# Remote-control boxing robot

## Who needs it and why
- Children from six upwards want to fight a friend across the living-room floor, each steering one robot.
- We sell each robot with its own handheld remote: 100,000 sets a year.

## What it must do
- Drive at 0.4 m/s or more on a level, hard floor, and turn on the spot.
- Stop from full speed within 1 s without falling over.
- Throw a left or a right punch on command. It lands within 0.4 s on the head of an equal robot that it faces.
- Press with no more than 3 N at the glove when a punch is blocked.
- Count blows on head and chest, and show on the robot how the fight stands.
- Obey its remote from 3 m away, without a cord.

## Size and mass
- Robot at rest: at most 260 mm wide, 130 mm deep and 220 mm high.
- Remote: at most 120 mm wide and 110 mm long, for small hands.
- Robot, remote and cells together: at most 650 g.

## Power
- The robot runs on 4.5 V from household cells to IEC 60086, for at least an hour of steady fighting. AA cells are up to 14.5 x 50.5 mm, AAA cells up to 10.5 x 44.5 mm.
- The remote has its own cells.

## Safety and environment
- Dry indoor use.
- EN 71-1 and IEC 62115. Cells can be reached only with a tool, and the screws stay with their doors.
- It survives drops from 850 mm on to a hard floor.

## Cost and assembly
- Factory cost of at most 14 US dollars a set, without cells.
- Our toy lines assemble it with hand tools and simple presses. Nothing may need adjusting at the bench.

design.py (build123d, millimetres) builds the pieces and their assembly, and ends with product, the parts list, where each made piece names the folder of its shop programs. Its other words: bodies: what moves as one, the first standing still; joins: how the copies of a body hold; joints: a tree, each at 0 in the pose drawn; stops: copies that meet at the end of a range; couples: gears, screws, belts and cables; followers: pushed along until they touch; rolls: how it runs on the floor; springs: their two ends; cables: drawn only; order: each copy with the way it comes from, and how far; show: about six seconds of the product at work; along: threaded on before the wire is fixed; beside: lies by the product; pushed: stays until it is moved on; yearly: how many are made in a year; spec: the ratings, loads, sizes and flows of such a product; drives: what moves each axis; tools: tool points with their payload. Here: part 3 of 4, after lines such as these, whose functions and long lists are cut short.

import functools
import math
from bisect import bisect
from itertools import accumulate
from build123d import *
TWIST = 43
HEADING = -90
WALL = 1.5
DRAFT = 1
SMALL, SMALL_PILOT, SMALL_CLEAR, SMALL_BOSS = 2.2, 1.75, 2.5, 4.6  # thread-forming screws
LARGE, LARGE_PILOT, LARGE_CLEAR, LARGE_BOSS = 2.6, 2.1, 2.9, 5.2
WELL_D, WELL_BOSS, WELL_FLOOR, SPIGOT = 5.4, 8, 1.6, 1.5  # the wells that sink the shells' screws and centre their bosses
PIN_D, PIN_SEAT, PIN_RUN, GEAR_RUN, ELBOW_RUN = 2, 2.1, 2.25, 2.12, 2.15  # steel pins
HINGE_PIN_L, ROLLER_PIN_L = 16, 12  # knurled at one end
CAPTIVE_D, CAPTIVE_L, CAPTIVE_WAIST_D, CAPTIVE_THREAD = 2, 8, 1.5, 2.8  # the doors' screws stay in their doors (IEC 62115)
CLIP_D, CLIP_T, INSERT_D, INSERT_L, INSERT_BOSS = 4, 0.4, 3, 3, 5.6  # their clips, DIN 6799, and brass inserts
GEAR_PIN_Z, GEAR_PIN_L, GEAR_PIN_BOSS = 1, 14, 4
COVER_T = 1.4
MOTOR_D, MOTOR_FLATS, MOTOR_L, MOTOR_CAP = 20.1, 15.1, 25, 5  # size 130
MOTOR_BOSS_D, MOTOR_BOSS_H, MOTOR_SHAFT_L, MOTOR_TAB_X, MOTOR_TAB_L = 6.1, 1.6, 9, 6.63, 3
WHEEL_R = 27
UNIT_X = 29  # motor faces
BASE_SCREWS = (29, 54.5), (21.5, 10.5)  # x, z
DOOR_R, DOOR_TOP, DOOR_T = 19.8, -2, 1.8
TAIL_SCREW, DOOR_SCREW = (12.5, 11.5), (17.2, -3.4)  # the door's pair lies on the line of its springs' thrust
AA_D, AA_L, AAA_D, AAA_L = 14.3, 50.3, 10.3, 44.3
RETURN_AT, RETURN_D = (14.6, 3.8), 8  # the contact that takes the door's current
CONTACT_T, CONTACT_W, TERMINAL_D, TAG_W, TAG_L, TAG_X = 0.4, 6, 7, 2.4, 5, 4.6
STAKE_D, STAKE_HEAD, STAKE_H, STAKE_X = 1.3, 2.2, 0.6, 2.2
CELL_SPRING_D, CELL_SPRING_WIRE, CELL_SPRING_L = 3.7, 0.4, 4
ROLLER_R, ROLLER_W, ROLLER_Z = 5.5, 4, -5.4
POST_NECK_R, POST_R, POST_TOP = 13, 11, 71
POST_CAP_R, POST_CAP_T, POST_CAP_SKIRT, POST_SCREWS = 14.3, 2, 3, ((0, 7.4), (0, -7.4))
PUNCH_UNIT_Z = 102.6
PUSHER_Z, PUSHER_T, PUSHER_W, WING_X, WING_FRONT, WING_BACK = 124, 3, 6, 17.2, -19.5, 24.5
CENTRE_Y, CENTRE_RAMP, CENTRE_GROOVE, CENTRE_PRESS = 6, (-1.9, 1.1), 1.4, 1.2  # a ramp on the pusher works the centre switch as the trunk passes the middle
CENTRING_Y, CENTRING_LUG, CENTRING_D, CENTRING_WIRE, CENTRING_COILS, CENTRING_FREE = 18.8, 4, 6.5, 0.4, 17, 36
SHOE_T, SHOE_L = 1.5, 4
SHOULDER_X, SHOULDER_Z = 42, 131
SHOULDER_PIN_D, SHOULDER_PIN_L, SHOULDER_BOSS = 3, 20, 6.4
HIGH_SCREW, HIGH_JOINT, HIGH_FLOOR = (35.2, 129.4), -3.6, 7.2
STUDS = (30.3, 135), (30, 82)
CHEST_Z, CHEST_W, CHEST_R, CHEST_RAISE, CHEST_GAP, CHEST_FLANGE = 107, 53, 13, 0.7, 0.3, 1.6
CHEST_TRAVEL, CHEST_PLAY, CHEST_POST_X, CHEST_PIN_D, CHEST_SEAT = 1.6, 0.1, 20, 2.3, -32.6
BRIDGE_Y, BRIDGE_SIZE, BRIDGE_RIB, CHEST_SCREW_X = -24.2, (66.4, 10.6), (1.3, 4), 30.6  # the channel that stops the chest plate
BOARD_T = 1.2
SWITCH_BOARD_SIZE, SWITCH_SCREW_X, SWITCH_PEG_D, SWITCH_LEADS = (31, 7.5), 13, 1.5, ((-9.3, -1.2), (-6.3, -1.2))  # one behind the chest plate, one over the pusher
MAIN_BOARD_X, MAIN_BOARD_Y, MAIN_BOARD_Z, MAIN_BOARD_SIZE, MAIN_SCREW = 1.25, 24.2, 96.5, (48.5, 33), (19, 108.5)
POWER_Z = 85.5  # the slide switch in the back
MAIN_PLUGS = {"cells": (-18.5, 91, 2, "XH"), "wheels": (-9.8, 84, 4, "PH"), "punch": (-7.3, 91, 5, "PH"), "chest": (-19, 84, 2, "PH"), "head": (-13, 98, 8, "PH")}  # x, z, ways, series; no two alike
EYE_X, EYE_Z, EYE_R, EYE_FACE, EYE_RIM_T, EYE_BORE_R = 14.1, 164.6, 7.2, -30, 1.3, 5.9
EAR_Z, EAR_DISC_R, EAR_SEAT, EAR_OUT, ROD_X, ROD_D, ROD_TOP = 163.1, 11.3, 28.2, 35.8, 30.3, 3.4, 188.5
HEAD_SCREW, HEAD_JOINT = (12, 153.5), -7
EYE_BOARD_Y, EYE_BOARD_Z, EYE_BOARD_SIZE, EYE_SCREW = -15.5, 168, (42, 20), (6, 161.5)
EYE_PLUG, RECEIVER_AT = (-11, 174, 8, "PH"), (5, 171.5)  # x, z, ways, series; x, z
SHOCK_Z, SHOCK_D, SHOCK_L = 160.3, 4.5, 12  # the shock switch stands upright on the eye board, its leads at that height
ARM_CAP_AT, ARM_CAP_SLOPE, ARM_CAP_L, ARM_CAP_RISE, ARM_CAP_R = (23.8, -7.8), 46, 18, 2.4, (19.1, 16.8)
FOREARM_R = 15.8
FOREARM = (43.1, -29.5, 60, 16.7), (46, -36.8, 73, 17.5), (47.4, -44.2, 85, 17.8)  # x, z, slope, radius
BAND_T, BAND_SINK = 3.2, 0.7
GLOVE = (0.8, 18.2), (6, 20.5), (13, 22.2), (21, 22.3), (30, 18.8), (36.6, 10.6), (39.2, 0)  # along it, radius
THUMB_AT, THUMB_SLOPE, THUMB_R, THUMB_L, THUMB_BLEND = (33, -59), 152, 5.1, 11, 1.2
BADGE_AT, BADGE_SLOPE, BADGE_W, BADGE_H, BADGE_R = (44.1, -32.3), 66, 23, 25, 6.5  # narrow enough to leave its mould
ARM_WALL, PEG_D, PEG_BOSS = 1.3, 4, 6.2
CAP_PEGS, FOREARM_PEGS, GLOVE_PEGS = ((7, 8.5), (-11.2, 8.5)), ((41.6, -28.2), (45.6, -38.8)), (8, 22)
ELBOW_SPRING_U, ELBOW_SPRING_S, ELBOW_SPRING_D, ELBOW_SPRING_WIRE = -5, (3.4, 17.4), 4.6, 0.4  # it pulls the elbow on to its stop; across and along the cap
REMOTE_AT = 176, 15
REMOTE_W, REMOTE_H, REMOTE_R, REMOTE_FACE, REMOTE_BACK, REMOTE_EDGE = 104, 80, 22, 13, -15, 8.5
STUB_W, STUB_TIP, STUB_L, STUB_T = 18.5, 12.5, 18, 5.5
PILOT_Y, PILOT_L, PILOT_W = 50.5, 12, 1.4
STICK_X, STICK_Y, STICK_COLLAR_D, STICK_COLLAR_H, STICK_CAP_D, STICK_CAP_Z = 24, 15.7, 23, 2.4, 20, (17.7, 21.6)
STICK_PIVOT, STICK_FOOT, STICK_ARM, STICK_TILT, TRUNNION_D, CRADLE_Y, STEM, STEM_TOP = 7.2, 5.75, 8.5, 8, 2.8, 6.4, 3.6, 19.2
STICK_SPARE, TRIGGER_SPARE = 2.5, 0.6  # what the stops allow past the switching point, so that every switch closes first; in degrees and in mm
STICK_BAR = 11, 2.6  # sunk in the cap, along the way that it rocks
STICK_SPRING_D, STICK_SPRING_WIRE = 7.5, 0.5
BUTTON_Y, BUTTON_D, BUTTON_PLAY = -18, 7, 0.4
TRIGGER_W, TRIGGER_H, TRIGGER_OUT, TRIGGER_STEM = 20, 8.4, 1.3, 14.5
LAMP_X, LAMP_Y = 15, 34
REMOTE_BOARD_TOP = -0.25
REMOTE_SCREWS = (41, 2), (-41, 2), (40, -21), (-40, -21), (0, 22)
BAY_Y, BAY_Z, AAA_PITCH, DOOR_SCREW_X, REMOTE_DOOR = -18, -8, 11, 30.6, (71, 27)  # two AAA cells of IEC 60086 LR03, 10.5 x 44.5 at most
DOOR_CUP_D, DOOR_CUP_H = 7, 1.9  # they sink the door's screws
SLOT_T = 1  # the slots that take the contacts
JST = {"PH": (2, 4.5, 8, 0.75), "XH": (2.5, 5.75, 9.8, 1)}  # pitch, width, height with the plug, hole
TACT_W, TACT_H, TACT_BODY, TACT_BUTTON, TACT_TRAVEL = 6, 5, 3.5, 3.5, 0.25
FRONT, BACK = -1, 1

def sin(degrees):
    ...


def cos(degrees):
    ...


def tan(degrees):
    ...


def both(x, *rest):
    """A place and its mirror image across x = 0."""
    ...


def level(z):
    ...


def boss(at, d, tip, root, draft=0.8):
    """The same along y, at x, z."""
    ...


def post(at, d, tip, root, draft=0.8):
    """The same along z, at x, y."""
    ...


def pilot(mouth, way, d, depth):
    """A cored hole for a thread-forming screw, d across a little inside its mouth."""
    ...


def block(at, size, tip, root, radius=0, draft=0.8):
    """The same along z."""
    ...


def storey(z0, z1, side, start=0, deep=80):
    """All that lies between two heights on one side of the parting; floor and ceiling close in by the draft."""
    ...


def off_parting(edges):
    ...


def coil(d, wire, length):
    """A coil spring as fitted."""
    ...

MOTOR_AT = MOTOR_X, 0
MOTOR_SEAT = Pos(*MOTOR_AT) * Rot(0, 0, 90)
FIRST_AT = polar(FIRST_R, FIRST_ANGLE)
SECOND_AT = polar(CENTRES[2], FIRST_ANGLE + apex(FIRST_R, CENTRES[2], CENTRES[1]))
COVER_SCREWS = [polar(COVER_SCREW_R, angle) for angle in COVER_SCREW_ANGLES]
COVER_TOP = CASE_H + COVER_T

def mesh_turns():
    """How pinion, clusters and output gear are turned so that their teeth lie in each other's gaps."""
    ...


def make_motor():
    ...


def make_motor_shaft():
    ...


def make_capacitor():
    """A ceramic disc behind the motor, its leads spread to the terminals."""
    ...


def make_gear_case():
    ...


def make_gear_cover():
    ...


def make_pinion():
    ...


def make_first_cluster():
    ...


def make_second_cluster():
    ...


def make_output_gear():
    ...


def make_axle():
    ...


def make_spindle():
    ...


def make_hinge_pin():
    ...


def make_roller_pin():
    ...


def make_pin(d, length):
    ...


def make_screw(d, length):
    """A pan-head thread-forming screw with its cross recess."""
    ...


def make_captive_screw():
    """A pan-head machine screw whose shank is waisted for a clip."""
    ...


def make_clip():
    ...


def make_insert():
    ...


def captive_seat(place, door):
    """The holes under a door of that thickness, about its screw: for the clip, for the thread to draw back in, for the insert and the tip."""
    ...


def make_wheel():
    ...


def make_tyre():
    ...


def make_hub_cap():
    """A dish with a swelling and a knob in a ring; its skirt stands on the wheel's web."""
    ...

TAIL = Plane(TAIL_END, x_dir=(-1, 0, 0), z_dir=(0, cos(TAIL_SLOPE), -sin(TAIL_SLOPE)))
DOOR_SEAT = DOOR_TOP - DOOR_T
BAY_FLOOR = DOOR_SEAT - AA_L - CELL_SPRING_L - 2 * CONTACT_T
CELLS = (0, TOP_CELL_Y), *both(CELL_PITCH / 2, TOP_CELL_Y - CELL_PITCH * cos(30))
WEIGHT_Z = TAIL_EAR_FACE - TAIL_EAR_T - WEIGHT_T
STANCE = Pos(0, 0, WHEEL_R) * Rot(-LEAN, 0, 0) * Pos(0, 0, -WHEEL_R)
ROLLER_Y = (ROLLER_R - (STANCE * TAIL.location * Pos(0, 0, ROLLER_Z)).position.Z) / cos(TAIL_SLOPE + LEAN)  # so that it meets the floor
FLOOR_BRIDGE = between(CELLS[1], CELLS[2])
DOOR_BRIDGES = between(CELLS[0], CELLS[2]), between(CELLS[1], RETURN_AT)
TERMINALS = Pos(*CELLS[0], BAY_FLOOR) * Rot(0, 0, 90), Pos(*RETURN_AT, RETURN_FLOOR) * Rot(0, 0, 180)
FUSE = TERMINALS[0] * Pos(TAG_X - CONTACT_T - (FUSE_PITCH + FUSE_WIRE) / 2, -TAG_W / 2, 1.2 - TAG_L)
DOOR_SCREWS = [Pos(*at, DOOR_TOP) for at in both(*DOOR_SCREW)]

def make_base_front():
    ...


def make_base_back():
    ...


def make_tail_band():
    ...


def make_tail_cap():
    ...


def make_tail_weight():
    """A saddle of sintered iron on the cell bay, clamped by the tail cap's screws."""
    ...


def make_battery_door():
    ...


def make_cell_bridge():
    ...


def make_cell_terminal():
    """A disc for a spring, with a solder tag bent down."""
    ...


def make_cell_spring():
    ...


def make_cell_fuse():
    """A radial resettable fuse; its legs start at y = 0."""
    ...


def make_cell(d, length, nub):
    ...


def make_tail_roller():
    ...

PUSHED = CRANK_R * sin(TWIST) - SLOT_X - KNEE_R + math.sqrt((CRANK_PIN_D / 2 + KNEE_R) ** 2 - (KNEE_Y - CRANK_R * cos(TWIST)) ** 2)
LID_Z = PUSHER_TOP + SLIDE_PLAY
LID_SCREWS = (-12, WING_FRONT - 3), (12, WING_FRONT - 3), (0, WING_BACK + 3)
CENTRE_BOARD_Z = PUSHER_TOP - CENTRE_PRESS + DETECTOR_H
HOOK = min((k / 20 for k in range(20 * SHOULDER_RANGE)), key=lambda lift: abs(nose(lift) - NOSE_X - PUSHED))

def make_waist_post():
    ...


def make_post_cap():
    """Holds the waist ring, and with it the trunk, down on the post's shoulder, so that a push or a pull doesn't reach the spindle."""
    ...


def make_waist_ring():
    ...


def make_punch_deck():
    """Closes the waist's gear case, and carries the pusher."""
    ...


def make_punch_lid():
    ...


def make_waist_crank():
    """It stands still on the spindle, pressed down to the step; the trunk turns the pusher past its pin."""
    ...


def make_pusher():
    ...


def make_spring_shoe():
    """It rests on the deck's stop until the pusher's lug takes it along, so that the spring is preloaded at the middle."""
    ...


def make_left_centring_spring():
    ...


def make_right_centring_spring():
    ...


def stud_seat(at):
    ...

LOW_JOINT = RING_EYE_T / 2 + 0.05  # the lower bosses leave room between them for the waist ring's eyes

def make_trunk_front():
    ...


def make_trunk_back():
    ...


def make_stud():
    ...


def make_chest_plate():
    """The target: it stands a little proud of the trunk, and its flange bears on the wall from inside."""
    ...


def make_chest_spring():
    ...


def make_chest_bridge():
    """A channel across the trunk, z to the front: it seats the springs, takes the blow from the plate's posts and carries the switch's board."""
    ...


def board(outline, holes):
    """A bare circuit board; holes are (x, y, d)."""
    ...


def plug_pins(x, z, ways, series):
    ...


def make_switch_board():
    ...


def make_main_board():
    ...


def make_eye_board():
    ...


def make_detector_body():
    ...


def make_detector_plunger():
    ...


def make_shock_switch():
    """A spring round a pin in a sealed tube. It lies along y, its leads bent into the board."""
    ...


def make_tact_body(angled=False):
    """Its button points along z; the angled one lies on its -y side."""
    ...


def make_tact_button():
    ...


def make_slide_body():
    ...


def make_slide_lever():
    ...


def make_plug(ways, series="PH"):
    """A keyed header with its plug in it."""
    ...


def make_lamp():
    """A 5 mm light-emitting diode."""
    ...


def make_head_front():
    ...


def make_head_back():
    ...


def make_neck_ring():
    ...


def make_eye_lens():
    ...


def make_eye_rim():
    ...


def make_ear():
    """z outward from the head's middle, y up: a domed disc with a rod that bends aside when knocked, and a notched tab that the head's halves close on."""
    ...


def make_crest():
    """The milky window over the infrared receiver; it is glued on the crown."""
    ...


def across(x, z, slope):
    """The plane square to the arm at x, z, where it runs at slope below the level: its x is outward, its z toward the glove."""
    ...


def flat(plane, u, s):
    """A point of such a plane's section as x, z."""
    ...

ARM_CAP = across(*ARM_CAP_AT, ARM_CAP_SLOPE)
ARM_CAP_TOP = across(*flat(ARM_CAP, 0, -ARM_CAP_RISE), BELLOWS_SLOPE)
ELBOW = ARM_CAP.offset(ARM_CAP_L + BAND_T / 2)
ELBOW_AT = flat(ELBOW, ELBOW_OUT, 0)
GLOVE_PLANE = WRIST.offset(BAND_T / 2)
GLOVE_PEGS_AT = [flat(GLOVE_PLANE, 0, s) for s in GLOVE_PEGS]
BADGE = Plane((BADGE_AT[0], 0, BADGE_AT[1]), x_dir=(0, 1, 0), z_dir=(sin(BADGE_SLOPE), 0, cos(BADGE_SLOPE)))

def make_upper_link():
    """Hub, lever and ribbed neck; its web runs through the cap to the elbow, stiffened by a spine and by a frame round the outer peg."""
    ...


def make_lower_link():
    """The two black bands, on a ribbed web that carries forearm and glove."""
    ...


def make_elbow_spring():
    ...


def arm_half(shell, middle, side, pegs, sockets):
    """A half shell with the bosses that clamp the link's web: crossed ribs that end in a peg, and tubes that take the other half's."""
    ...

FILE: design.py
@functools.cache
def cap_body(side, inset):
    """Half the cap; its top is a flat cone, square to the ribbed neck."""
    top, foot = ARM_CAP_R
    end = ARM_CAP_L + 2 * bool(inset)
    crown = [ARM_CAP_TOP.from_local_coords((0, side * u, s)) for u, s in ((0, inset), (4, inset), (30, inset + 3.2), (30, 40), (0, 40))]
    with BuildPart() as body:
        with BuildSketch(Plane.XZ) as profile:
            Polygon(*[flat(ARM_CAP, u, s) for u, s in ((0, -8), (top - inset, -8), (foot - inset - 0.15 * bool(inset), end), (0, end))], align=None)
            if not inset:
                fillet(profile.vertices().sort_by(Axis.X)[-1], 1.1)
        revolve(axis=Axis(ARM_CAP.origin, -side * ARM_CAP.z_dir), revolution_arc=180)
        add(Solid.revolve(Face(Wire.make_polygon(crown)), 360, Axis(ARM_CAP_TOP.origin, ARM_CAP_TOP.z_dir)), mode=Mode.INTERSECT)
        fillet([e for e in body.edges() if abs((e @ 0.5).Y) > 5 and ARM_CAP.to_local_coords(e @ 0.5).Z < 5], 3 - inset)
    return body.part


def cap_hole():
    return ARM_CAP_TOP * post((0, 0), 19.4, -2, 4.5, 0)


def cap_half(side):
    pegs = [flat(ARM_CAP, *at) for at in CAP_PEGS]
    return arm_half(cap_body(side, 0) - cap_body(side, ARM_WALL) - cap_hole(), cap_body(side, ARM_WALL / 2), side, *(pegs, ())[::-side])


def make_cap_front():
    return cap_half(FRONT)


def make_cap_back():
    return cap_half(BACK)


@functools.cache
def forearm_body(side, inset):
    """The curved tube, its seam on the far side; the insets run out at both ends."""
    rows = [(ELBOW.offset(BAND_T / 2), FOREARM_R), *[(across(*row[:3]), row[3]) for row in FOREARM]]
    rows[0], rows[-1] = [(plane.offset(way * 0.4 * inset), r) for way, (plane, r) in ((-1, rows[0]), (1, rows[-1]))]
    tube = Solid.make_loft([Wire.make_circle(r - inset, Plane(plane.origin, x_dir=(0, -side, 0), z_dir=plane.z_dir)) for plane, r in rows])
    return tube if inset else tube.fillet(1.15, tube.faces().filter_by(GeomType.PLANE).edges())


def badge_outline(more, start=6):
    return BADGE * block((0, 0), (BADGE_W + 2 * more, BADGE_H + 2 * more), start, 24, BADGE_R + more, -0.8)


def forearm_half(side):
    shell = (forearm_body(side, 0) - forearm_body(side, ARM_WALL) - badge_outline(0.2)) & storey(-100, 100, side)
    return arm_half(shell, forearm_body(side, ARM_WALL / 2), side, *(FOREARM_PEGS, ())[::-side])


def make_forearm_front():
    return forearm_half(FRONT)


def make_forearm_back():
    return forearm_half(BACK)


def make_badge():
    """The plate on the forearm's outer side, z outward; its flange lies behind the window."""
    with BuildPart() as badge:
        plate = (forearm_body(FRONT, -0.3) & badge_outline(0, 7)) + (forearm_body(FRONT, ARM_WALL + 0.05) & badge_outline(1.1, 4))
        add(BADGE.to_local_coords(plate - forearm_body(FRONT, ARM_WALL + 1.45) - (forearm_body(FRONT, ARM_WALL - 0.2) & badge_outline(-1.6, 5))))
        split(bisect_by=Plane((0, 0, 7.55), z_dir=(0, 0.165, 1)))  # blunts the flange's edges
    return badge.part


@functools.cache
def glove_body(side, inset):
    """Half the glove with its thumb; the insets run out at the cuff."""
    r, outline = THUMB_R - inset, []
    for k, (s, radius) in enumerate(GLOVE):
        a, b = GLOVE[max(k - 1, 0)], GLOVE[min(k + 1, len(GLOVE) - 1)]
        way = Vector(b[0] - a[0], b[1] - a[1]).normalized() if radius else Vector(0, -1)
        outline.append(flat(GLOVE_PLANE, radius - inset * way.X, s + inset * way.Y))
    cuff = GLOVE[0][1] - inset - 0.9 * (1 - inset / ARM_WALL)
    thumb = across(*THUMB_AT, THUMB_SLOPE)
    with BuildPart() as body:
        with BuildSketch(Plane.XZ):
            with BuildLine():
                Spline(*outline, tangents=[Vector(outline[1]) - Vector(outline[0]), (-GLOVE_PLANE.x_dir.X, -GLOVE_PLANE.x_dir.Z)])
                Polyline(outline[-1], flat(GLOVE_PLANE, 0, -inset / 2), flat(GLOVE_PLANE, cuff, -inset / 2), outline[0])
            make_face()
        revolve(axis=Axis(GLOVE_PLANE.origin, -side * GLOVE_PLANE.z_dir), revolution_arc=180)
        with BuildSketch(Plane.XZ):
            with BuildLine():
                Polyline(flat(thumb, 0, THUMB_L + r), flat(thumb, 0, 0), flat(thumb, r + 0.5, 0), flat(thumb, r, THUMB_L))
                ThreePointArc(flat(thumb, r, THUMB_L), flat(thumb, r * cos(45), THUMB_L + r * sin(45)), flat(thumb, 0, THUMB_L + r))
            make_face()
        revolve(axis=Axis(thumb.origin, -side * thumb.z_dir), revolution_arc=180)
        if not inset:
            fillet(off_parting(body.edges(Select.NEW)), THUMB_BLEND)
    return body.part


def glove_half(side):
    return arm_half(glove_body(side, 0) - glove_body(side, ARM_WALL), glove_body(side, ARM_WALL / 2), side, *(GLOVE_PEGS_AT, ())[::-side])


def make_glove_front():
    return glove_half(FRONT)


def make_glove_back():
    return glove_half(BACK)


# ================================================================ remote

STICKS = Pos(-STICK_X, STICK_Y) * Rot(0, 0, 90), Pos(STICK_X, STICK_Y)  # each rocks along its own x
CORNERS = [Pos(way * (REMOTE_W / 2 - REMOTE_R), REMOTE_H / 2 - REMOTE_R) * Rot(0, 0, -45 * way) for way in (-1, 1)]  # y runs out through the corner
KEY_PLACES = [*[place * Pos(x, 0) * Rot(0, 0, 90) for place in STICKS for x in (STICK_ARM, -STICK_ARM)], Pos(0, BUTTON_Y)]
SIDE_KEYS = [place * Pos(0, TRIGGER_STEM - BUTTON_PLAY - TACT_H) for place in CORNERS]
REMOTE_BOARD_Z = REMOTE_BOARD_TOP - BOARD_T
REMOTE_DOOR_SEAT = REMOTE_BACK + WALL
BAY_X = (AAA_L + CELL_SPRING_L) / 2 + CONTACT_T
BAY_ROWS = BAY_Y - AAA_PITCH / 2, BAY_Y + AAA_PITCH / 2
REMOTE_HOLES = [(*at, LARGE_CLEAR) for at in REMOTE_SCREWS]
REMOTE_DOOR_SCREWS = [Pos(*at, REMOTE_BACK + DOOR_CUP_H) * Rot(180, 0, 0) for at in both(DOOR_SCREW_X, BAY_Y)]
TAG_HOLE = 2.2


@functools.cache
def remote_body(end, inset):
    """Half the case with its stub, from the parting to the face or back at z = end."""
    way = math.copysign(1, end)
    with BuildPart() as body:
        with BuildSketch(Plane(origin=(0, 0, 0), x_dir=(way, 0, 0), z_dir=(0, 0, way))):
            RectangleRounded(REMOTE_W - 2 * inset, REMOTE_H - 2 * inset, REMOTE_R - inset)
        extrude(amount=abs(end) - inset, taper=DRAFT)
        fillet(body.edges().group_by(Axis((0, 0, 0), (0, 0, way)))[-1], REMOTE_EDGE - inset)
        with BuildPart(mode=Mode.PRIVATE) as stub:
            with BuildSketch(Plane(origin=(0, 0, 0), x_dir=(way, 0, 0), z_dir=(0, 0, way))) as outline:
                foot, tip = REMOTE_H / 2 - 5, REMOTE_H / 2 + STUB_L - inset
                Polygon((STUB_W / 2 + 0.8 - inset, foot), (STUB_TIP / 2 - inset, tip), (inset - STUB_TIP / 2, tip), (inset - STUB_W / 2 - 0.8, foot), align=None)
                fillet(outline.vertices().group_by(Axis.Y)[-1], 3.8 - inset)
            extrude(amount=STUB_T - inset, taper=2)
            fillet([e for e in stub.edges().group_by(Axis((0, 0, 0), (0, 0, way)))[-1] if e.center().Y > foot + 1], 2.4 - inset)
        add(stub.part)
        if end > 0:  # the collars round the sticks
            r, top = STICK_COLLAR_D / 2 - inset, end + STICK_COLLAR_H - inset
            for place in STICKS:
                with BuildSketch(Plane(place.position, x_dir=(1, 0, 0), z_dir=(0, -1, 0))):
                    with BuildLine():
                        Polyline((r + 2, end - inset), (0, end - inset), (0, top), (r - 0.8, top), (r, top - 0.7))
                        TangentArc((r + 2, end - inset), (r, top - 0.7), tangent=(-1, 0.1))
                    make_face()
                revolve(axis=Axis(place.position, (0, 0, 1)))
    return body.part


def remote_notches():
    """Open to the parting: for the triggers and the infrared lamps."""
    triggers = [place * Solid.make_box(TRIGGER_W + 0.5, 10, TRIGGER_H + 0.4, Plane((-TRIGGER_W / 2 - 0.25, 15, -TRIGGER_H / 2 - 0.2))) for place in CORNERS]
    return [*triggers, *[boss((x, 0), 5.2, LAMP_Y + 2, LAMP_Y + 8, 0) for x in (-LAMP_X, LAMP_X)]]


def make_remote_front():
    top = REMOTE_FACE + STICK_COLLAR_H
    with BuildPart() as front:
        add([post(at, LARGE_BOSS + 0.4, REMOTE_BOARD_TOP, REMOTE_FACE - 1) for at in REMOTE_SCREWS])
        for place in STICKS:  # forks for the stick's trunnions
            add([place * block((0, y), (TRUNNION_D + 3.4, 1.3), STICK_PIVOT - 2, top - 1) for y in (-CRADLE_Y, CRADLE_Y)])
            add([place * boss((0, STICK_PIVOT - 0.1), TRUNNION_D + 0.2, -9, 9, 0), place * block((0, 0), (TRUNNION_D + 0.2, 18), STICK_PIVOT - 0.1, STICK_PIVOT - 3, draft=0)], mode=Mode.SUBTRACT)
        add([place * block((0, -2.12), (1.4, 4), REMOTE_BOARD_TOP + 0.8, REMOTE_FACE - 0.5) for place in SIDE_KEYS])  # backs the triggers' switches
        add(remote_body(REMOTE_FACE, 0) - remote_body(REMOTE_FACE, WALL))
        add(remote_notches(), mode=Mode.SUBTRACT)
        add([pilot((*at, REMOTE_BOARD_TOP), (0, 0, 1), LARGE_PILOT, REMOTE_FACE - WALL) for at in REMOTE_SCREWS], mode=Mode.SUBTRACT)
        gate = STEM / cos(STICK_TILT + STICK_SPARE) + 2 * (top - STICK_PIVOT) * tan(STICK_TILT + STICK_SPARE)  # its ends guard the switches
        add([place * block((0, 0), (gate, STEM + 0.8), top - WALL - 0.5, top + 1, draft=0) for place in STICKS], mode=Mode.SUBTRACT)
        add([post((0, BUTTON_Y), BUTTON_D + 0.4, REMOTE_FACE - WALL - 1, REMOTE_FACE + 1, 0), block((0, PILOT_Y - 1.5), (PILOT_W + 0.1, PILOT_L + 0.1), 2, 7, draft=0)], mode=Mode.SUBTRACT)
    return front.part


def remote_bay(more):
    """The door's recess and the room for two cells, larger by more all round."""
    return [block((0, BAY_Y), [size + 0.4 + 2 * more for size in REMOTE_DOOR], REMOTE_DOOR_SEAT + more, REMOTE_BACK - (not more), 3 + more),
            *[post(at, DOOR_CUP_D + 0.3 + 2 * more, REMOTE_DOOR_SEAT + DOOR_CUP_H + more, REMOTE_DOOR_SEAT) for at in both(DOOR_SCREW_X, BAY_Y)],
            block((0, BAY_Y), (2 * BAY_X + 2 * more, 2 * AAA_PITCH + 2 * more), REMOTE_BOARD_Z - 1.2 + more, REMOTE_DOOR_SEAT, draft=0.6)]


def make_remote_back():
    seat = REMOTE_BOARD_Z - WELL_FLOOR
    with BuildPart() as back:
        add([*remote_bay(1.2), *[post(at, WELL_BOSS, REMOTE_BOARD_Z, REMOTE_BACK) for at in REMOTE_SCREWS]])
        add([post(at, INSERT_BOSS, REMOTE_BACK + DOOR_CUP_H + CAPTIVE_L + 1.7, REMOTE_DOOR_SEAT) for at in both(DOOR_SCREW_X, BAY_Y)])
        add([post((place.position.X, place.position.Y), 3, REMOTE_BOARD_Z, REMOTE_BACK) for place in STICKS])  # under the board, where the thumbs press
        add(remote_body(REMOTE_BACK, WALL / 2), mode=Mode.INTERSECT)
        add(remote_body(REMOTE_BACK, 0) - remote_body(REMOTE_BACK, WALL))
        add([*remote_notches(), *remote_bay(0)], mode=Mode.SUBTRACT)
        add([hole for at in REMOTE_SCREWS for hole in (post(at, WELL_D, seat, REMOTE_BACK - 1), post(at, LARGE_CLEAR, seat - 1, 0, 0))], mode=Mode.SUBTRACT)
        add([hole for place in REMOTE_DOOR_SCREWS for hole in captive_seat(place, WALL)], mode=Mode.SUBTRACT)
        add([block((BAY_X - SLOT_T / 2, y), (SLOT_T, TAG_HOLE + 0.4), REMOTE_BOARD_Z - 1.3, 0, draft=0) for y in BAY_ROWS], mode=Mode.SUBTRACT)
    return back.part


def door_well(at):
    return post(at, SMALL_BOSS, REMOTE_BACK + DOOR_CUP_H, REMOTE_BACK)


def make_remote_door():
    with BuildPart() as door:
        with BuildSketch(level(REMOTE_BACK)):
            with Locations((0, BAY_Y)):
                RectangleRounded(*REMOTE_DOOR, 2.8)
        extrude(amount=WALL)
        for at in both(DOOR_SCREW_X, BAY_Y):
            add(post(at, DOOR_CUP_D, REMOTE_DOOR_SEAT + DOOR_CUP_H, REMOTE_DOOR_SEAT))
            add([door_well(at), post(at, CAPTIVE_D + 0.2, REMOTE_BACK, 0, 0)], mode=Mode.SUBTRACT)
        with BuildSketch(level(REMOTE_DOOR_SEAT)):  # a rib between the cells
            with Locations((0, BAY_Y)):
                SlotOverall(36, 1.2)
        extrude(amount=2.6)
    return door.part


def make_remote_terminal():
    """A flat contact whose tag, along y, goes through the bay's floor into the board."""
    with BuildPart() as terminal:
        with BuildSketch():
            RectangleRounded(TERMINAL_D, 2 * (REMOTE_BOARD_Z - 1.2 - BAY_Z) - 1, 1)
            Rectangle(TAG_HOLE - 0.3, REMOTE_BOARD_TOP + 1.2 - BAY_Z, align=(Align.CENTER, Align.MIN))
            Circle(STAKE_D / 2 + 0.05, mode=Mode.SUBTRACT)
        extrude(amount=CONTACT_T)
    return terminal.part


def remote_outline():
    with BuildSketch() as outline:
        with Locations((0, 1.5)):
            RectangleRounded(90, 62, 9)
        with Locations(*[place * Pos(0, TRIGGER_STEM - BUTTON_PLAY - TACT_TRAVEL - TRIGGER_SPARE) for place in CORNERS]):  # these edges catch a trigger that is forced on after its switch has closed
            Rectangle(40, 20, align=(Align.CENTER, Align.MIN), mode=Mode.SUBTRACT)
        Rectangle(6, PILOT_Y + 2, align=(Align.CENTER, Align.MIN))  # a tongue into the stub for the pilot lamp
        fillet([v for v in outline.vertices() if v.Y > 5], 1)
    return outline.sketch


def make_remote_board():
    return board(remote_outline(), [*REMOTE_HOLES, *[(BAY_X - CONTACT_T / 2, y, TAG_HOLE) for y in BAY_ROWS]])


def make_stick_lever():
    with BuildPart() as lever:
        with BuildSketch(level(STICK_FOOT)):
            RectangleRounded(2 * STICK_ARM + 1, 4.4, 0.5)
            Circle(STICK_SPRING_D / 2 + 0.5)
        extrude(amount=2)
        add(boss((0, STICK_PIVOT), TRUNNION_D, -CRADLE_Y - 1.2, CRADLE_Y + 1.2, 0))
        add([boss((0, STICK_PIVOT), TRUNNION_D + 1, way * 4.4, way * (CRADLE_Y - 0.9), 0) for way in (-1, 1)])  # collars that centre it in its forks
        add(block((0, 0), (STEM - 0.05, STEM - 0.05), STEM_TOP, STICK_PIVOT, draft=0.6))
        add(post((0, 0), 2.4, REMOTE_BOARD_TOP + 0.3, STICK_FOOT, 6))  # takes the thumb's weight, inside the spring
        bore = STICK_SPRING_D - 2 * STICK_SPRING_WIRE - 0.4
        add([block((0, 0), leaf, STICK_FOOT - 1.2, STICK_FOOT) for leaf in ((bore, 1), (1, bore))])  # centres the spring
    return lever.part

def make_stick_cap():
    foot, top = STICK_CAP_Z
    r = STICK_CAP_D / 2
    with BuildPart() as cap:
        with BuildSketch(Plane.XZ) as profile:
            with BuildLine():
                Polyline((0, top - 0.9), (0, STEM_TOP), (3.6, STEM_TOP), (r - 1.5, top - 1.7), (r - 1.4, foot), (r, foot), (r - 0.1, top), (r - 2, top))
                TangentArc((0, top - 0.9), (r - 2, top), tangent=(1, 0))  # dished for the thumb
            make_face()
            fillet([v for v in profile.vertices() if v.Y == top and v.X > r - 1], 1.2)
        revolve(axis=Axis.Z)
        add(block((0, 0), STICK_BAR, top - 1.15, top, 0.6), mode=Mode.SUBTRACT)
        add(block((0, 0), (STEM + 2.4, STEM + 2.4), foot - 0.9, STEM_TOP + 0.5, 0.8))
        add(block((0, 0), (STEM + 0.05, STEM + 0.05), STEM_TOP, foot - 1), mode=Mode.SUBTRACT)
    return cap.part


def make_stick_spring():
    return coil(STICK_SPRING_D, STICK_SPRING_WIRE, STICK_FOOT - REMOTE_BOARD_TOP)


def trigger_blank(r, wide):
    """A slice of the corner, r in radius and wide across, that draws in from its middle plane."""
    halves = [post((0, 0), 2 * r, 0, way * TRIGGER_H / 2, -0.8) & block((0, 20), (wide, 40), 0, way * TRIGGER_H / 2, draft=-0.8) for way in (-1, 1)]
    return halves[0] + halves[1]


def make_trigger():
    """About the corner's centre, y outward: a curved key with two flanges behind the wall and a stem to its switch."""
    inner, outer = REMOTE_R - WALL - 0.1, REMOTE_R + TRIGGER_OUT
    with BuildPart() as trigger:
        add([trigger_blank(outer, TRIGGER_W), trigger_blank(inner, TRIGGER_W + 3.6)])
        for way in (-1, 1):
            add(post((0, 0), 2 * (inner - 1.4), 0, way * TRIGGER_H / 2), mode=Mode.SUBTRACT)
            add(post((0, 0), 2 * (outer - 2.3), 0, way * TRIGGER_H / 2) & block((0, 20), (TRIGGER_W - 3, 40), 0, way * TRIGGER_H / 2), mode=Mode.SUBTRACT)
        add([block((0, (TRIGGER_STEM + outer - 1) / 2), (2, outer - 1 - TRIGGER_STEM), 0, way * TRIGGER_H / 2, draft=-0.8) for way in (-1, 1)])
    return trigger.part


def make_power_button():
    wall = REMOTE_FACE - WALL
    with BuildPart() as button:
        add(post((0, 0), BUTTON_D, REMOTE_FACE + 0.8, wall))
        fillet(button.edges().group_by(Axis.Z)[-1], 0.7)
        add([post((0, 0), BUTTON_D + 2.6, wall - 1.1, wall, 0), post((0, 0), 3, REMOTE_BOARD_TOP + TACT_H + BUTTON_PLAY, wall - 1)])
    return button.part


def make_pilot_lens():
    inner = STUB_T - WALL
    with BuildPart() as lens:
        add([block((0, 0), (PILOT_W, PILOT_L), STUB_T + 0.1, inner, draft=0), block((0, 0), (PILOT_W + 2.6, PILOT_L), inner, inner - 1.2, draft=0)])
    return lens.part


# ================================================================ where everything stands

def laid(origin, z_dir, x_dir=None):
    return Plane(origin, x_dir=x_dir, z_dir=z_dir).location


def front(x, y, z):
    """At that place with its z to the robot's front."""
    return laid((x, y, z), (0, -1, 0), (1, 0, 0))


def rear(x, y, z):
    return laid((x, y, z), (0, 1, 0), (-1, 0, 0))


def spot(frame, *point):
    return [round(v, 4) for v in (frame * Pos(*point)).position]


def aim(frame, *way):
    return [round(v, 6) for v in ((frame * Pos(*way)).position - frame.position).normalized()]


FLIP = Rot(180, 0, 0)
BASE = Rot(0, 0, HEADING) * STANCE
BODY = BASE * Rot(0, 0, TWIST)
TAIL_AT = BASE * TAIL.location
HUBS = [BASE * laid((0, 0, WHEEL_R), (way, 0, 0), (0, -1, 0)) for way in (1, -1)]  # left, right
UNITS = [*[hub * Pos(0, 0, UNIT_X) for hub in HUBS], BODY * Pos(0, 0, PUNCH_UNIT_Z)]  # left wheel, right wheel, waist
SHOULDERS = [BODY * Rot(0, 0, turn) * Pos(SHOULDER_X, 0, SHOULDER_Z) for turn in (0, 180)]
ARMS = [SHOULDERS[0], SHOULDERS[1] * Rot(0, -HOOK, 0)]
ELBOW_SPRINGS = [arm * ARM_CAP.location * Pos(ELBOW_SPRING_U, 0, ELBOW_SPRING_S[0]) * Rot(0, 0, 90) for arm in ARMS]
SHOES = [BODY * laid((way * (CENTRING_LUG / 2 + gone), CENTRING_Y, PUSHER_Z), (way, 0, 0)) for way, gone in ((1, 0), (-1, PUSHED))]  # the left on its stop, the right on the pusher's lug
ROLLER = TAIL_AT * laid((0, ROLLER_Y, ROLLER_Z), (1, 0, 0), (0, 1, 0))
MAIN_BOARD = BODY * front(0, MAIN_BOARD_Y + BOARD_T, MAIN_BOARD_Z)
POWER = BODY * rear(0, MAIN_BOARD_Y + BOARD_T, POWER_Z)
TARGET = BODY * front(0, BRIDGE_Y, CHEST_Z)
DETECTORS = [TARGET * Pos(0, 0, BOARD_T), BODY * Pos(0, CENTRE_Y, CENTRE_BOARD_Z) * FLIP]  # on their boards' faces: hit switch, centre switch
CHEST_SPRINGS = [TARGET * Pos(*at) for at in both(CHEST_POST_X, 0)]
PLUGS = {name: BODY * front(x, MAIN_BOARD_Y, z) for name, (x, z, *_) in MAIN_PLUGS.items()}
EYES = [BODY * front(x, EYE_FACE, z) for x, z in both(EYE_X, EYE_Z)]
REMOTE = Pos(*REMOTE_AT, REMOTE_H / 2) * Rot(90, 0, 0)
TACTS = [REMOTE * place * Pos(0, 0, REMOTE_BOARD_TOP) for place in KEY_PLACES]
CAPTIVES = [*[(TAIL_AT * place, DOOR_T) for place in DOOR_SCREWS], *[(REMOTE * place, WALL) for place in REMOTE_DOOR_SCREWS]]  # each door screw, and its door's thickness
SIDE_TACTS = [REMOTE * place * rear(0, 0, REMOTE_BOARD_TOP + TACT_W / 2) for place in SIDE_KEYS]
CELL_FOOT, CELL_TOP = BAY_FLOOR + CONTACT_T + CELL_SPRING_L, DOOR_SEAT - CONTACT_T - CELL_SPRING_L
BAY_ENDS = [REMOTE * laid((way * BAY_X, BAY_Y, BAY_Z), (-way, 0, 0), (0, -way, 0)) for way in (1, -1)]  # terminals, bridge; z into the bay
ROW = AAA_PITCH / 2

if __name__ == "__main__":
    turns = mesh_turns()
    gear_case, motor, motor_shaft, capacitor, pinion = make_gear_case(), make_motor(), make_motor_shaft(), make_capacitor(), make_pinion()
    first_cluster, second_cluster, output_gear, gear_cover = make_first_cluster(), make_second_cluster(), make_output_gear(), make_gear_cover()
    axle, wheel, tyre, hub_cap = make_axle(), make_wheel(), make_tyre(), make_hub_cap()
    cell_bridge, cell_terminal, cell_spring, remote_terminal = make_cell_bridge(), make_cell_terminal(), make_cell_spring(), make_remote_terminal()
    aa_cell, aaa_cell = make_cell(AA_D, AA_L, 5.1), make_cell(AAA_D, AAA_L, 3.7)
    short_pin, long_pin, stud, lamp, head_plug = make_pin(PIN_D, GEAR_PIN_L), make_pin(SHOULDER_PIN_D, SHOULDER_PIN_L), make_stud(), make_lamp(), make_plug(8)
    eye_lens, eye_rim, ear, hinge_pin, elbow_spring, spring_shoe = make_eye_lens(), make_eye_rim(), make_ear(), make_hinge_pin(), make_elbow_spring(), make_spring_shoe()
    upper_link, lower_link, cap_front, cap_back, badge = make_upper_link(), make_lower_link(), make_cap_front(), make_cap_back(), make_badge()
    forearm_front, forearm_back, glove_front, glove_back = make_forearm_front(), make_forearm_back(), make_glove_front(), make_glove_back()
    tact_body, side_tact_body, tact_button = make_tact_body(), make_tact_body(True), make_tact_button()
    stick_lever, stick_cap, stick_spring, trigger = make_stick_lever(), make_stick_cap(), make_stick_spring(), make_trigger()
    switch_board, detector_body, detector_plunger, chest_spring = make_switch_board(), make_detector_body(), make_detector_plunger(), make_chest_spring()
    small_screw, tail_screw, shell_screw, long_screw = make_screw(SMALL, 6.5), make_screw(SMALL, 19), make_screw(LARGE, 10), make_screw(LARGE, 19)
    captive_screw, clip, insert = make_captive_screw(), make_clip(), make_insert()
    well_seat = SPIGOT + WELL_FLOOR
    assembly = Compound(children=[
        BASE * make_base_front(),  # Base front-1
        BASE * make_base_back(),  # Base back-1
        *[unit * gear_case for unit in UNITS],  # Gear case
        *[unit * MOTOR_SEAT * motor for unit in UNITS],  # Motor
        *[unit * MOTOR_SEAT * motor_shaft for unit in UNITS],  # Motor shaft
        *[unit * MOTOR_SEAT * Pos(0, 0, 0.1 - MOTOR_L - MOTOR_TAB_L / 2) * capacitor for unit in UNITS],  # Capacitor
        *[unit * Pos(*MOTOR_AT) * pinion for unit in UNITS],  # Pinion
        *[unit * Pos(*at, GEAR_PIN_Z) * short_pin for unit in UNITS for at in (FIRST_AT, SECOND_AT)],  # Gear pin
        *[unit * Pos(*FIRST_AT) * Rot(0, 0, turns[1]) * first_cluster for unit in UNITS],  # First cluster
        *[unit * Pos(*SECOND_AT) * Rot(0, 0, turns[2]) * second_cluster for unit in UNITS],  # Second cluster
        *[unit * Rot(0, 0, turns[3]) * output_gear for unit in UNITS],  # Output gear
        *[unit * gear_cover for unit in UNITS[:2]],  # Gear cover
        *[unit * Pos(*at, COVER_TOP) * small_screw for unit in UNITS for at in COVER_SCREWS],  # Cover screw
        *[unit * axle for unit in UNITS[:2]],  # Axle
        *[hub * wheel for hub in HUBS],  # Wheel
        *[hub * tyre for hub in HUBS],  # Tyre
        *[hub * hub_cap for hub in HUBS],  # Hub cap
        *[BASE * rear(x, well_seat, z) * shell_screw for place in BASE_SCREWS for x, z in both(*place)],  # Base screw
        TAIL_AT * make_tail_band(),  # Tail band-1
        TAIL_AT * make_tail_cap(),  # Tail cap-1
        TAIL_AT * make_tail_weight(),  # Tail weight-1
        *[TAIL_AT * Pos(*at, WEIGHT_Z) * FLIP * tail_screw for at in both(*TAIL_SCREW)],  # Tail screw
        ROLLER * make_tail_roller(),  # Tail roller-1
        ROLLER * Pos(0, 0, -ROLLER_PIN_L / 2) * make_roller_pin(),  # Roller pin-1
        TAIL_AT * make_battery_door(),  # Battery door-1
        *[place * captive_screw for place, _ in CAPTIVES],  # Door screw
        *[place * Pos(0, 0, -door - CLIP_T - 0.1) * clip for place, door in CAPTIVES],  # Door clip
        *[place * Pos(0, 0, INSERT_L - CAPTIVE_L) * insert for place, _ in CAPTIVES],  # Door insert
        *[place * cell_bridge for place in (TAIL_AT * Pos(0, 0, BAY_FLOOR) * FLOOR_BRIDGE, *[TAIL_AT * Pos(0, 0, DOOR_SEAT - CONTACT_T) * at for at in DOOR_BRIDGES], BAY_ENDS[1])],  # Cell bridge
        *[TAIL_AT * place * cell_terminal for place in TERMINALS],  # Cell terminal
        TAIL_AT * FUSE * make_cell_fuse(),  # Cell fuse-1
        *[place * cell_spring for place in (*[TAIL_AT * Pos(*at, z) for at, z in zip((*CELLS, RETURN_AT), (BAY_FLOOR + CONTACT_T,) * 2 + (CELL_TOP,) * 2)], *[end * Pos(ROW, 0, CONTACT_T) for end in BAY_ENDS])],  # Cell spring
        *[TAIL_AT * place * aa_cell for place in (Pos(*CELLS[0], CELL_FOOT), Pos(*CELLS[1], CELL_FOOT), Pos(*CELLS[2], CELL_TOP) * FLIP)],  # AA cell
        BASE * make_waist_post(),  # Waist post-1
        BASE * make_post_cap(),  # Post cap-1
        *[BASE * Pos(*at, POST_TOP + POST_CAP_T) * small_screw for at in POST_SCREWS],  # Post screw
        BASE * Pos(0, 0, PUNCH_UNIT_Z) * make_spindle(),  # Spindle-1
        BASE * Rot(0, 0, -90) * make_waist_crank(),  # Waist crank-1
        BODY * make_waist_ring(),  # Waist ring-1
        BODY * make_punch_deck(),  # Punch deck-1
        BODY * Pos(-PUSHED, 0) * make_pusher(),  # Pusher-1
        *[place * spring_shoe for place in SHOES],  # Spring shoe
        SHOES[0] * Pos(0, 0, SHOE_T) * make_left_centring_spring(),  # Left centring spring-1
        SHOES[1] * Pos(0, 0, SHOE_T) * make_right_centring_spring(),  # Right centring spring-1
        BODY * make_punch_lid(),  # Punch lid-1
        *[BODY * Pos(*at, LID_Z + COVER_T) * small_screw for at in LID_SCREWS],  # Lid screw
        BODY * make_trunk_front(),  # Trunk front-1
        BODY * make_trunk_back(),  # Trunk back-1
        *[BODY * rear(x, HIGH_FLOOR, z) * long_screw for x, z in both(*HIGH_SCREW)],  # Collar screw
        *[BODY * rear(x, LOW_JOINT + well_seat, z) * shell_screw for x, z in both(*STUDS[1])],  # Trunk screw
        *[BODY * front(x, stud_seat((x, z)), z) * stud for place in STUDS for x, z in both(*place)],  # Stud
        BODY * make_chest_plate(),  # Chest plate-1
        *[place * chest_spring for place in CHEST_SPRINGS],  # Chest spring
        TARGET * make_chest_bridge(),  # Chest bridge-1
        *[BODY * rear(x, BRIDGE_Y + WALL, z) * small_screw for x, z in both(CHEST_SCREW_X, CHEST_Z)],  # Chest screw
        *[place * Pos(0, 0, -BOARD_T) * switch_board for place in DETECTORS],  # Switch board
        *[place * detector_body for place in DETECTORS],  # Detector switch
        *[place * detector_plunger for place in DETECTORS],  # Detector plunger
        *[place * small_screw for place in (DETECTORS[0] * Pos(SWITCH_SCREW_X, 0), DETECTORS[1] * Pos(SWITCH_SCREW_X, 0, -BOARD_T) * FLIP)],  # Switch screw
        MAIN_BOARD * make_main_board(),  # Main board-1
        *[BODY * place * small_screw for place in (*[front(x, MAIN_BOARD_Y, z) for x, z in both(*MAIN_SCREW)], *[rear(x, EYE_BOARD_Y + BOARD_T, z) for x, z in both(*EYE_SCREW)])],  # Board screw
        PLUGS["cells"] * make_plug(2, "XH"),  # Cell plug-1
        PLUGS["chest"] * make_plug(2),  # Two-way plug-1
        PLUGS["wheels"] * make_plug(4),  # Four-way plug-1
        PLUGS["punch"] * make_plug(5),  # Five-way plug-1
        *[place * head_plug for place in (PLUGS["head"], BODY * rear(EYE_PLUG[0], EYE_BOARD_Y + BOARD_T, EYE_PLUG[1]))],  # Eight-way plug
        POWER * make_slide_body(),  # Power switch-1
        POWER * make_slide_lever(),  # Power switch lever-1
        BODY * make_neck_ring(),  # Neck ring-1
        BODY * make_head_front(),  # Head front-1
        BODY * make_head_back(),  # Head back-1
        *[BODY * rear(x, HEAD_JOINT + well_seat, z) * shell_screw for x, z in both(*HEAD_SCREW)],  # Head screw
        *[eye * eye_lens for eye in EYES],  # Eye lens
        *[eye * eye_rim for eye in EYES],  # Eye rim
        BODY * front(0, EYE_BOARD_Y + BOARD_T, EYE_BOARD_Z) * make_eye_board(),  # Eye board-1
        *[BODY * front(x, EYE_BOARD_Y, z) * lamp for x, z in both(EYE_X, EYE_Z)],  # Eye lamp
        BODY * front(0, EYE_BOARD_Y, SHOCK_Z) * make_shock_switch(),  # Shock switch-1
        *[BODY * laid((0, 0, EAR_Z), (way, 0, 0), (0, way, 0)) * ear for way in (1, -1)],  # Ear
        BODY * make_crest(),  # Crest-1
        *[shoulder * front(0, SHOULDER_PIN_L / 2, 0) * long_pin for shoulder in SHOULDERS],  # Shoulder pin
        *[arm * upper_link for arm in ARMS],  # Upper link
        *[arm * cap_front for arm in ARMS],  # Cap front
        *[arm * cap_back for arm in ARMS],  # Cap back
        *[arm * front(ELBOW_AT[0], HINGE_PIN_L / 2, ELBOW_AT[1]) * hinge_pin for arm in ARMS],  # Hinge pin
        *[arm * lower_link for arm in ARMS],  # Lower link
        *[place * elbow_spring for place in ELBOW_SPRINGS],  # Elbow spring
        *[arm * forearm_front for arm in ARMS],  # Forearm front
        *[arm * forearm_back for arm in ARMS],  # Forearm back
        *[arm * BADGE.location * badge for arm in ARMS],  # Badge
        *[arm * glove_front for arm in ARMS],  # Glove front
        *[arm * glove_back for arm in ARMS],  # Glove back
        REMOTE * make_remote_front(),  # Remote front-1
        REMOTE * make_remote_back(),  # Remote back-1
        REMOTE * make_remote_door(),  # Remote door-1
        *[REMOTE * Pos(*at, REMOTE_BOARD_Z - WELL_FLOOR) * FLIP * shell_screw for at in REMOTE_SCREWS],  # Remote screw
        REMOTE * Pos(0, 0, REMOTE_BOARD_Z) * make_remote_board(),  # Remote board-1
        *[BAY_ENDS[0] * Pos(x, 0) * remote_terminal for x in (ROW, -ROW)],  # Remote terminal
        *[end * Pos(ROW, 0, CONTACT_T + CELL_SPRING_L) * aaa_cell for end in BAY_ENDS],  # AAA cell
        *[place * tact_body for place in TACTS],  # Tact switch
        *[place * tact_button for place in TACTS],  # Tact button
        *[place * side_tact_body for place in SIDE_TACTS],  # Side switch
        *[place * tact_button for place in SIDE_TACTS],  # Side button
        *[REMOTE * rear(x, LAMP_Y, 0) * lamp for x in (-LAMP_X, LAMP_X)],  # Infrared lamp
        *[REMOTE * place * stick_lever for place in STICKS],  # Stick lever
        *[REMOTE * place * stick_cap for place in STICKS],  # Stick cap
        *[REMOTE * place * Pos(0, 0, REMOTE_BOARD_TOP) * stick_spring for place in STICKS],  # Stick spring
        *[REMOTE * place * trigger for place in CORNERS],  # Trigger
        REMOTE * Pos(0, BUTTON_Y) * make_power_button(),  # Power button-1
        REMOTE * Pos(0, PILOT_Y - 1.5) * make_pilot_lens(),  # Pilot lens-1
    ])


# ================================================================ the product

def copies(name, *numbers):
    return [f"{name}-{k}" for k in numbers]


def each(k, *names):
    return [f"{name}-{k}" for name in names]


def made(material, finish, *names, **more):
    return {name: {"folder": name.lower().replace(" ", "_"), "material": material, "finish": finish, **more} for name in names}


def bought(what, *names, **more):
    return {name: {"bought": what, **more} for name in names}


def put(names, frame=None, way=(0, 0, 1), travel=30):
    names = [names] if isinstance(names, str) else names
    return {"put": names, "from": aim(frame, *way), "travel": travel} if frame else {"put": names}


def group(name, *steps):
    return {"group": name, "steps": list(steps)}


def hinge(name, on, frame, at=(0, 0, 0), axis=(0, 0, 1), moves=None, **more):
    return {"name": name, "type": "hinge", "on": on, "moves": moves or name, "at": spot(frame, *at), "axis": aim(frame, *axis), **more}


def slide(name, on, frame, axis, travel, at=(0, 0, 0), **more):
    return {**hinge(name, on, frame, at, axis, **more), "type": "slide", "range": travel}


TEAL, BLACK, SILVER, WHITE = "#62d3c0 plastic", "#17171a plastic", "#c4c6c8 paint", "#eeeeea plastic"
ACETAL = "acetal (POM)"
SIDES = "left", "right"
AXES = "left wheel", "right wheel", "waist"
CARRIERS = "base", "base", "trunk"
MOTOR = "small brushed DC motor 130, 3.7 V, 13000 rpm"
MOTOR_RATED, MOTOR_PEAK, MOTOR_RPM, EFFICIENCY = 0.0007, 0.0026, 10000, 0.73  # N m; N m at the 1.4 A that cells, fuses and driver let through; under load; over three meshes
TACT = "tactile switch 6 x 6 x 5, surface mount, 1 N"
SIDE_TACT = "tactile switch 6 x 6 x 5, right angle, surface mount, 1.6 N"
SLIDE = "slide switch SPDT, 8.5 x 3.7, 2 mm travel, lever 3"
DETECTOR = "detector switch 5 x 4 x 7, surface mount, plunger closes at 0.4 of its 2 mm, 0.35 N"
KEYS = "forward switch", "reverse switch", "right turn switch", "left turn switch", "on switch"
DETECTED = "hit switch", "centre switch"
STICK_NAMES = "drive stick", "turn stick"
ADVANCE = 90
CENTRING_SPRINGS = each(1, "Left centring spring", "Right centring spring")
MAIN_PLUG_NAMES = each(1, "Cell plug", "Two-way plug", "Four-way plug", "Five-way plug", "Eight-way plug")


def train(k):
    """Motor and gears go into case k."""
    unit = UNITS[k - 1]
    return [put(f"Gear case-{k}"), put(each(k, "Motor", "Motor shaft"), unit, (0, 0, -1), 26), put(f"Capacitor-{k}", unit, (0, 0, -1), 6), put(f"Pinion-{k}", unit, travel=12),
            put(copies("Gear pin", 2 * k - 1, 2 * k), unit, travel=14), put(f"First cluster-{k}", unit, travel=14), put(f"Second cluster-{k}", unit, travel=14)]


def shaft_step(name, k, travel):
    """The output gear goes on from the inner end, and is pressed against the collar."""
    return group(f"shaft {k}", put(name), put(f"Output gear-{k}", UNITS[k - 1], DOWNWARD, travel))


def drive_steps(k):
    """The wheel is pressed on while an anvil can still reach the axle's inner end."""
    unit = UNITS[k - 1]
    return [shaft_step(f"Axle-{k}", k, 16), group(f"wheel {k}", put(f"Wheel-{k}"), put(f"Tyre-{k}", unit, travel=17)),
            group(f"drive {k}", *train(k), put(f"@shaft {k}", unit, travel=19), put(f"Gear cover-{k}", unit, travel=14), put(copies("Cover screw", 2 * k - 1, 2 * k), unit, travel=8),
                  put(f"@wheel {k}", unit, travel=20), put(f"Hub cap-{k}", unit, travel=10))]


def captive_steps(*numbers):
    """Each screw goes through its door and gets its clip from the side."""
    return [step for k in numbers for step in (put(f"Door screw-{k}", CAPTIVES[k - 1][0], travel=12), put(f"Door clip-{k}", CAPTIVES[k - 1][0], (-1, 0, 0), 4))]


def detector_step(k):
    return group(f"switch {k}", put(f"Switch board-{k}"), put(each(k, "Detector switch", "Detector plunger"), DETECTORS[k - 1], travel=8))


def arm_steps(k):
    arm = ARMS[k - 1]
    ahead, behind = (arm, (0, -1, 0)), (arm, (0, 1, 0))
    return group(f"arm {k}", put(f"Upper link-{k}"), put(f"Lower link-{k}", arm * ELBOW.location, travel=8), put(f"Hinge pin-{k}", *ahead, 18), put(f"Elbow spring-{k}", *ahead, 18),
                 put(f"Cap back-{k}", *behind, 24), put(f"Cap front-{k}", *ahead, 24),
                 put(f"Forearm back-{k}", *behind, 24), put(f"Badge-{k}", *ahead, 30), put(f"Forearm front-{k}", *ahead, 24),
                 put(f"Glove back-{k}", *behind, 24), put(f"Glove front-{k}", *ahead, 24))


def sprung(contact, spring, frame):
    """A spring is soldered on its contact before that meets any plastic."""
    return group(f"contact {spring}", put(contact), put(f"Cell spring-{spring}", frame, travel=6))


AHEAD, BEHIND, UPWARD, DOWNWARD = (0, -1, 0), (0, 1, 0), (0, 0, 1), (0, 0, -1)
ORDER = [
    *drive_steps(1), *drive_steps(2),
    # the waist is built aside, so that each press goes through the spindle and the post's blind seat into an anvil
    shaft_step("Spindle-1", 3, 56), detector_step(2),
    group("drive 3", *train(3), put("@shaft 3", BODY, travel=60), put("Punch deck-1", BODY, travel=14), put(copies("Cover screw", 5, 6), BODY, travel=16)),
    *[group(f"shoe {k}", put(f"Spring shoe-{k}"), put(name, place, travel=5)) for k, (name, place) in enumerate(zip(CENTRING_SPRINGS, SHOES), 1)],
    group("waist", put("Waist post-1"), put("Waist ring-1", BODY, travel=12), put("Post cap-1", BODY, travel=20), put(copies("Post screw", 1, 2), BODY, travel=12),
          put("@drive 3", BODY, travel=30), put("Waist crank-1", BODY, travel=10), put("Pusher-1", BODY, travel=10), put("@shoe 1", BODY, travel=10), put("@shoe 2", BODY, travel=10),
          put("Punch lid-1", BODY, travel=10), put(copies("Lid screw", 1, 2, 3), BODY, travel=10), put("@switch 2", BODY, travel=10), put("Switch screw-2", BODY, travel=10)),
    sprung("Cell terminal-1", 1, TAIL_AT), sprung("Cell bridge-1", 2, TAIL_AT), sprung("Cell bridge-2", 3, TAIL_AT * FLIP), sprung("Cell terminal-2", 4, TAIL_AT),
    group("tail", put("Tail cap-1"), put(copies("Door insert", 1, 2), TAIL_AT, travel=12), *[put(f"@contact {k}", TAIL_AT, travel=66) for k in (1, 2, 4)],
          put("Tail roller-1", TAIL_AT, AHEAD, 12), put("Roller pin-1", ROLLER, travel=22), put("Tail band-1", TAIL_AT, DOWNWARD, 56)),
    group("rear", put("Base back-1"), {"put": ["Tail weight-1"], "path": [[v * 12 for v in aim(TAIL_AT, *DOWNWARD)], [v * 45 for v in aim(BASE, *AHEAD)]]},
          put("@tail", TAIL_AT, travel=52), put(copies("Tail screw", 1, 2), TAIL_AT, DOWNWARD, 50), put("Cell fuse-1", TAIL_AT, DOWNWARD, 8)),
    put("Base front-1"), put(["@drive 1"], BASE, BEHIND, 30), put(["@drive 2"], BASE, BEHIND, 30), put("@waist", BASE, BEHIND, 20), put("@rear", BASE, BEHIND, 30),
    put(copies("Base screw", 1, 2, 3, 4), BASE, BEHIND, 40),
    # all sockets lie on the side away from the motor, and the leads' loops are long enough to be plugged in before the back closes up
    group("main board", put("Main board-1"), put(MAIN_PLUG_NAMES, BODY, AHEAD, 6), put(each(1, "Power switch", "Power switch lever"), BODY, BEHIND, 6)),
    group("back", put("Trunk back-1"), put("@main board", BODY, AHEAD, 36), put(copies("Board screw", 1, 2), BODY, AHEAD, 32), put(copies("Shoulder pin", 1, 2), BODY, AHEAD, 12)),
    put("@back", BODY, BEHIND, 45),
    arm_steps(1), arm_steps(2), put("@arm 1", BODY, AHEAD, 45), put("@arm 2", BODY, AHEAD, 45),
    group("eye board", put("Eye board-1"), put([*copies("Eye lamp", 1, 2), "Shock switch-1"], BODY, AHEAD, 8), put("Eight-way plug-2", BODY, BEHIND, 8)),
    group("head", put("Head front-1"), put(copies("Eye lens", 1, 2), BODY, AHEAD, 8), put(copies("Eye rim", 1, 2), BODY, AHEAD, 8), put("@eye board", BODY, BEHIND, 28),
          put(copies("Board screw", 3, 4), BODY, BEHIND, 24), put(copies("Ear", 1, 2), BODY, BEHIND, 14), put("Head back-1", BODY, BEHIND, 30), put(copies("Head screw", 1, 2), BODY, BEHIND, 42),
          put("Crest-1", BODY, travel=10), put("Neck ring-1", BODY, DOWNWARD, 10)),
    put("@head", BODY, AHEAD, 34),
    detector_step(1), group("bridge", put("Chest bridge-1"), put("@switch 1", BODY, AHEAD, 8), put("Switch screw-1", BODY, AHEAD, 10)),
    group("chest", put("Trunk front-1"), put(copies("Stud", 1, 2, 3, 4), BODY, AHEAD, 10), put("Chest plate-1", BODY, BEHIND, 42), put(copies("Chest spring", 1, 2), BODY, BEHIND, 36),
          put("@bridge", BODY, BEHIND, 34), put(copies("Chest screw", 1, 2), BODY, BEHIND, 12)),
    put("@chest", BODY, AHEAD, 45), put([*copies("Collar screw", 1, 2), *copies("Trunk screw", 1, 2)], BODY, BEHIND, 45),
    put(copies("AA cell", 1, 2, 3), TAIL_AT, travel=60),
    group("door", put("Battery door-1"), put("@contact 3", TAIL_AT, DOWNWARD, 6), put("Cell bridge-3", TAIL_AT, DOWNWARD, 6), *captive_steps(1, 2)),
    put("@door", TAIL_AT, travel=12),
    group("remote board", put("Remote board-1"), *[put(each(k, "Tact switch", "Tact button"), REMOTE, travel=8) for k in range(1, 6)],
          *[put(each(k, "Side switch", "Side button"), REMOTE, travel=8) for k in (1, 2)], put(copies("Infrared lamp", 1, 2), REMOTE, travel=8)),
    sprung("Remote terminal-1", 5, BAY_ENDS[0]), sprung("Cell bridge-4", 6, BAY_ENDS[1]),
    # the terminals' tags are soldered while the board still lies open
    group("remote back", put("Remote back-1"), put(copies("Door insert", 3, 4), REMOTE, DOWNWARD, 12), put("@remote board", REMOTE, travel=10), *[put(name, REMOTE, DOWNWARD, 18) for name in ("@contact 5", "Remote terminal-2", "@contact 6")]),
    group("remote door", put("Remote door-1"), *captive_steps(3, 4)),
    group("remote", put("Remote front-1"), put([*copies("Stick lever", 1, 2), *copies("Trigger", 1, 2), "Power button-1", "Pilot lens-1"], REMOTE, DOWNWARD, 24),
          put(copies("Stick spring", 1, 2), REMOTE, DOWNWARD, 10), put("@remote back", REMOTE, DOWNWARD, 12),
          put(copies("Remote screw", 1, 2, 3, 4, 5), REMOTE, DOWNWARD, 24), put(copies("Stick cap", 1, 2), REMOTE, travel=8),
          *[put(name, REMOTE, DOWNWARD, 18) for name in (copies("AAA cell", 1, 2), "@remote door")]),
    put("@remote", REMOTE, travel=40),
]


def wire(colour, d, *legs):
    """A lead through legs of (body, frame, point), with a direction where it ends or runs straight."""
    points = [Vector(spot(frame, *at)) for _, frame, at, *_ in legs]
    ways = [aim(leg[1], *leg[3]) if len(leg) > 3 else [round(v, 3) for v in ((points[k + 1] - points[k]).normalized() + (points[k] - points[k - 1]).normalized()).normalized()]
            for k, leg in enumerate(legs)]
    return {"d": d, "finish": f"{colour} plastic", "through": [[leg[0], list(point), way] for leg, point, way in zip(legs, points, ways)]}


def plugged(name, pin):
    """The leg that ends in a plug on the main board."""
    x, z = plug_pins(*MAIN_PLUGS[name])[pin]
    return "trunk", BODY, (x, MAIN_BOARD_Y - JST[MAIN_PLUGS[name][3]][2], z - 0.55), BEHIND
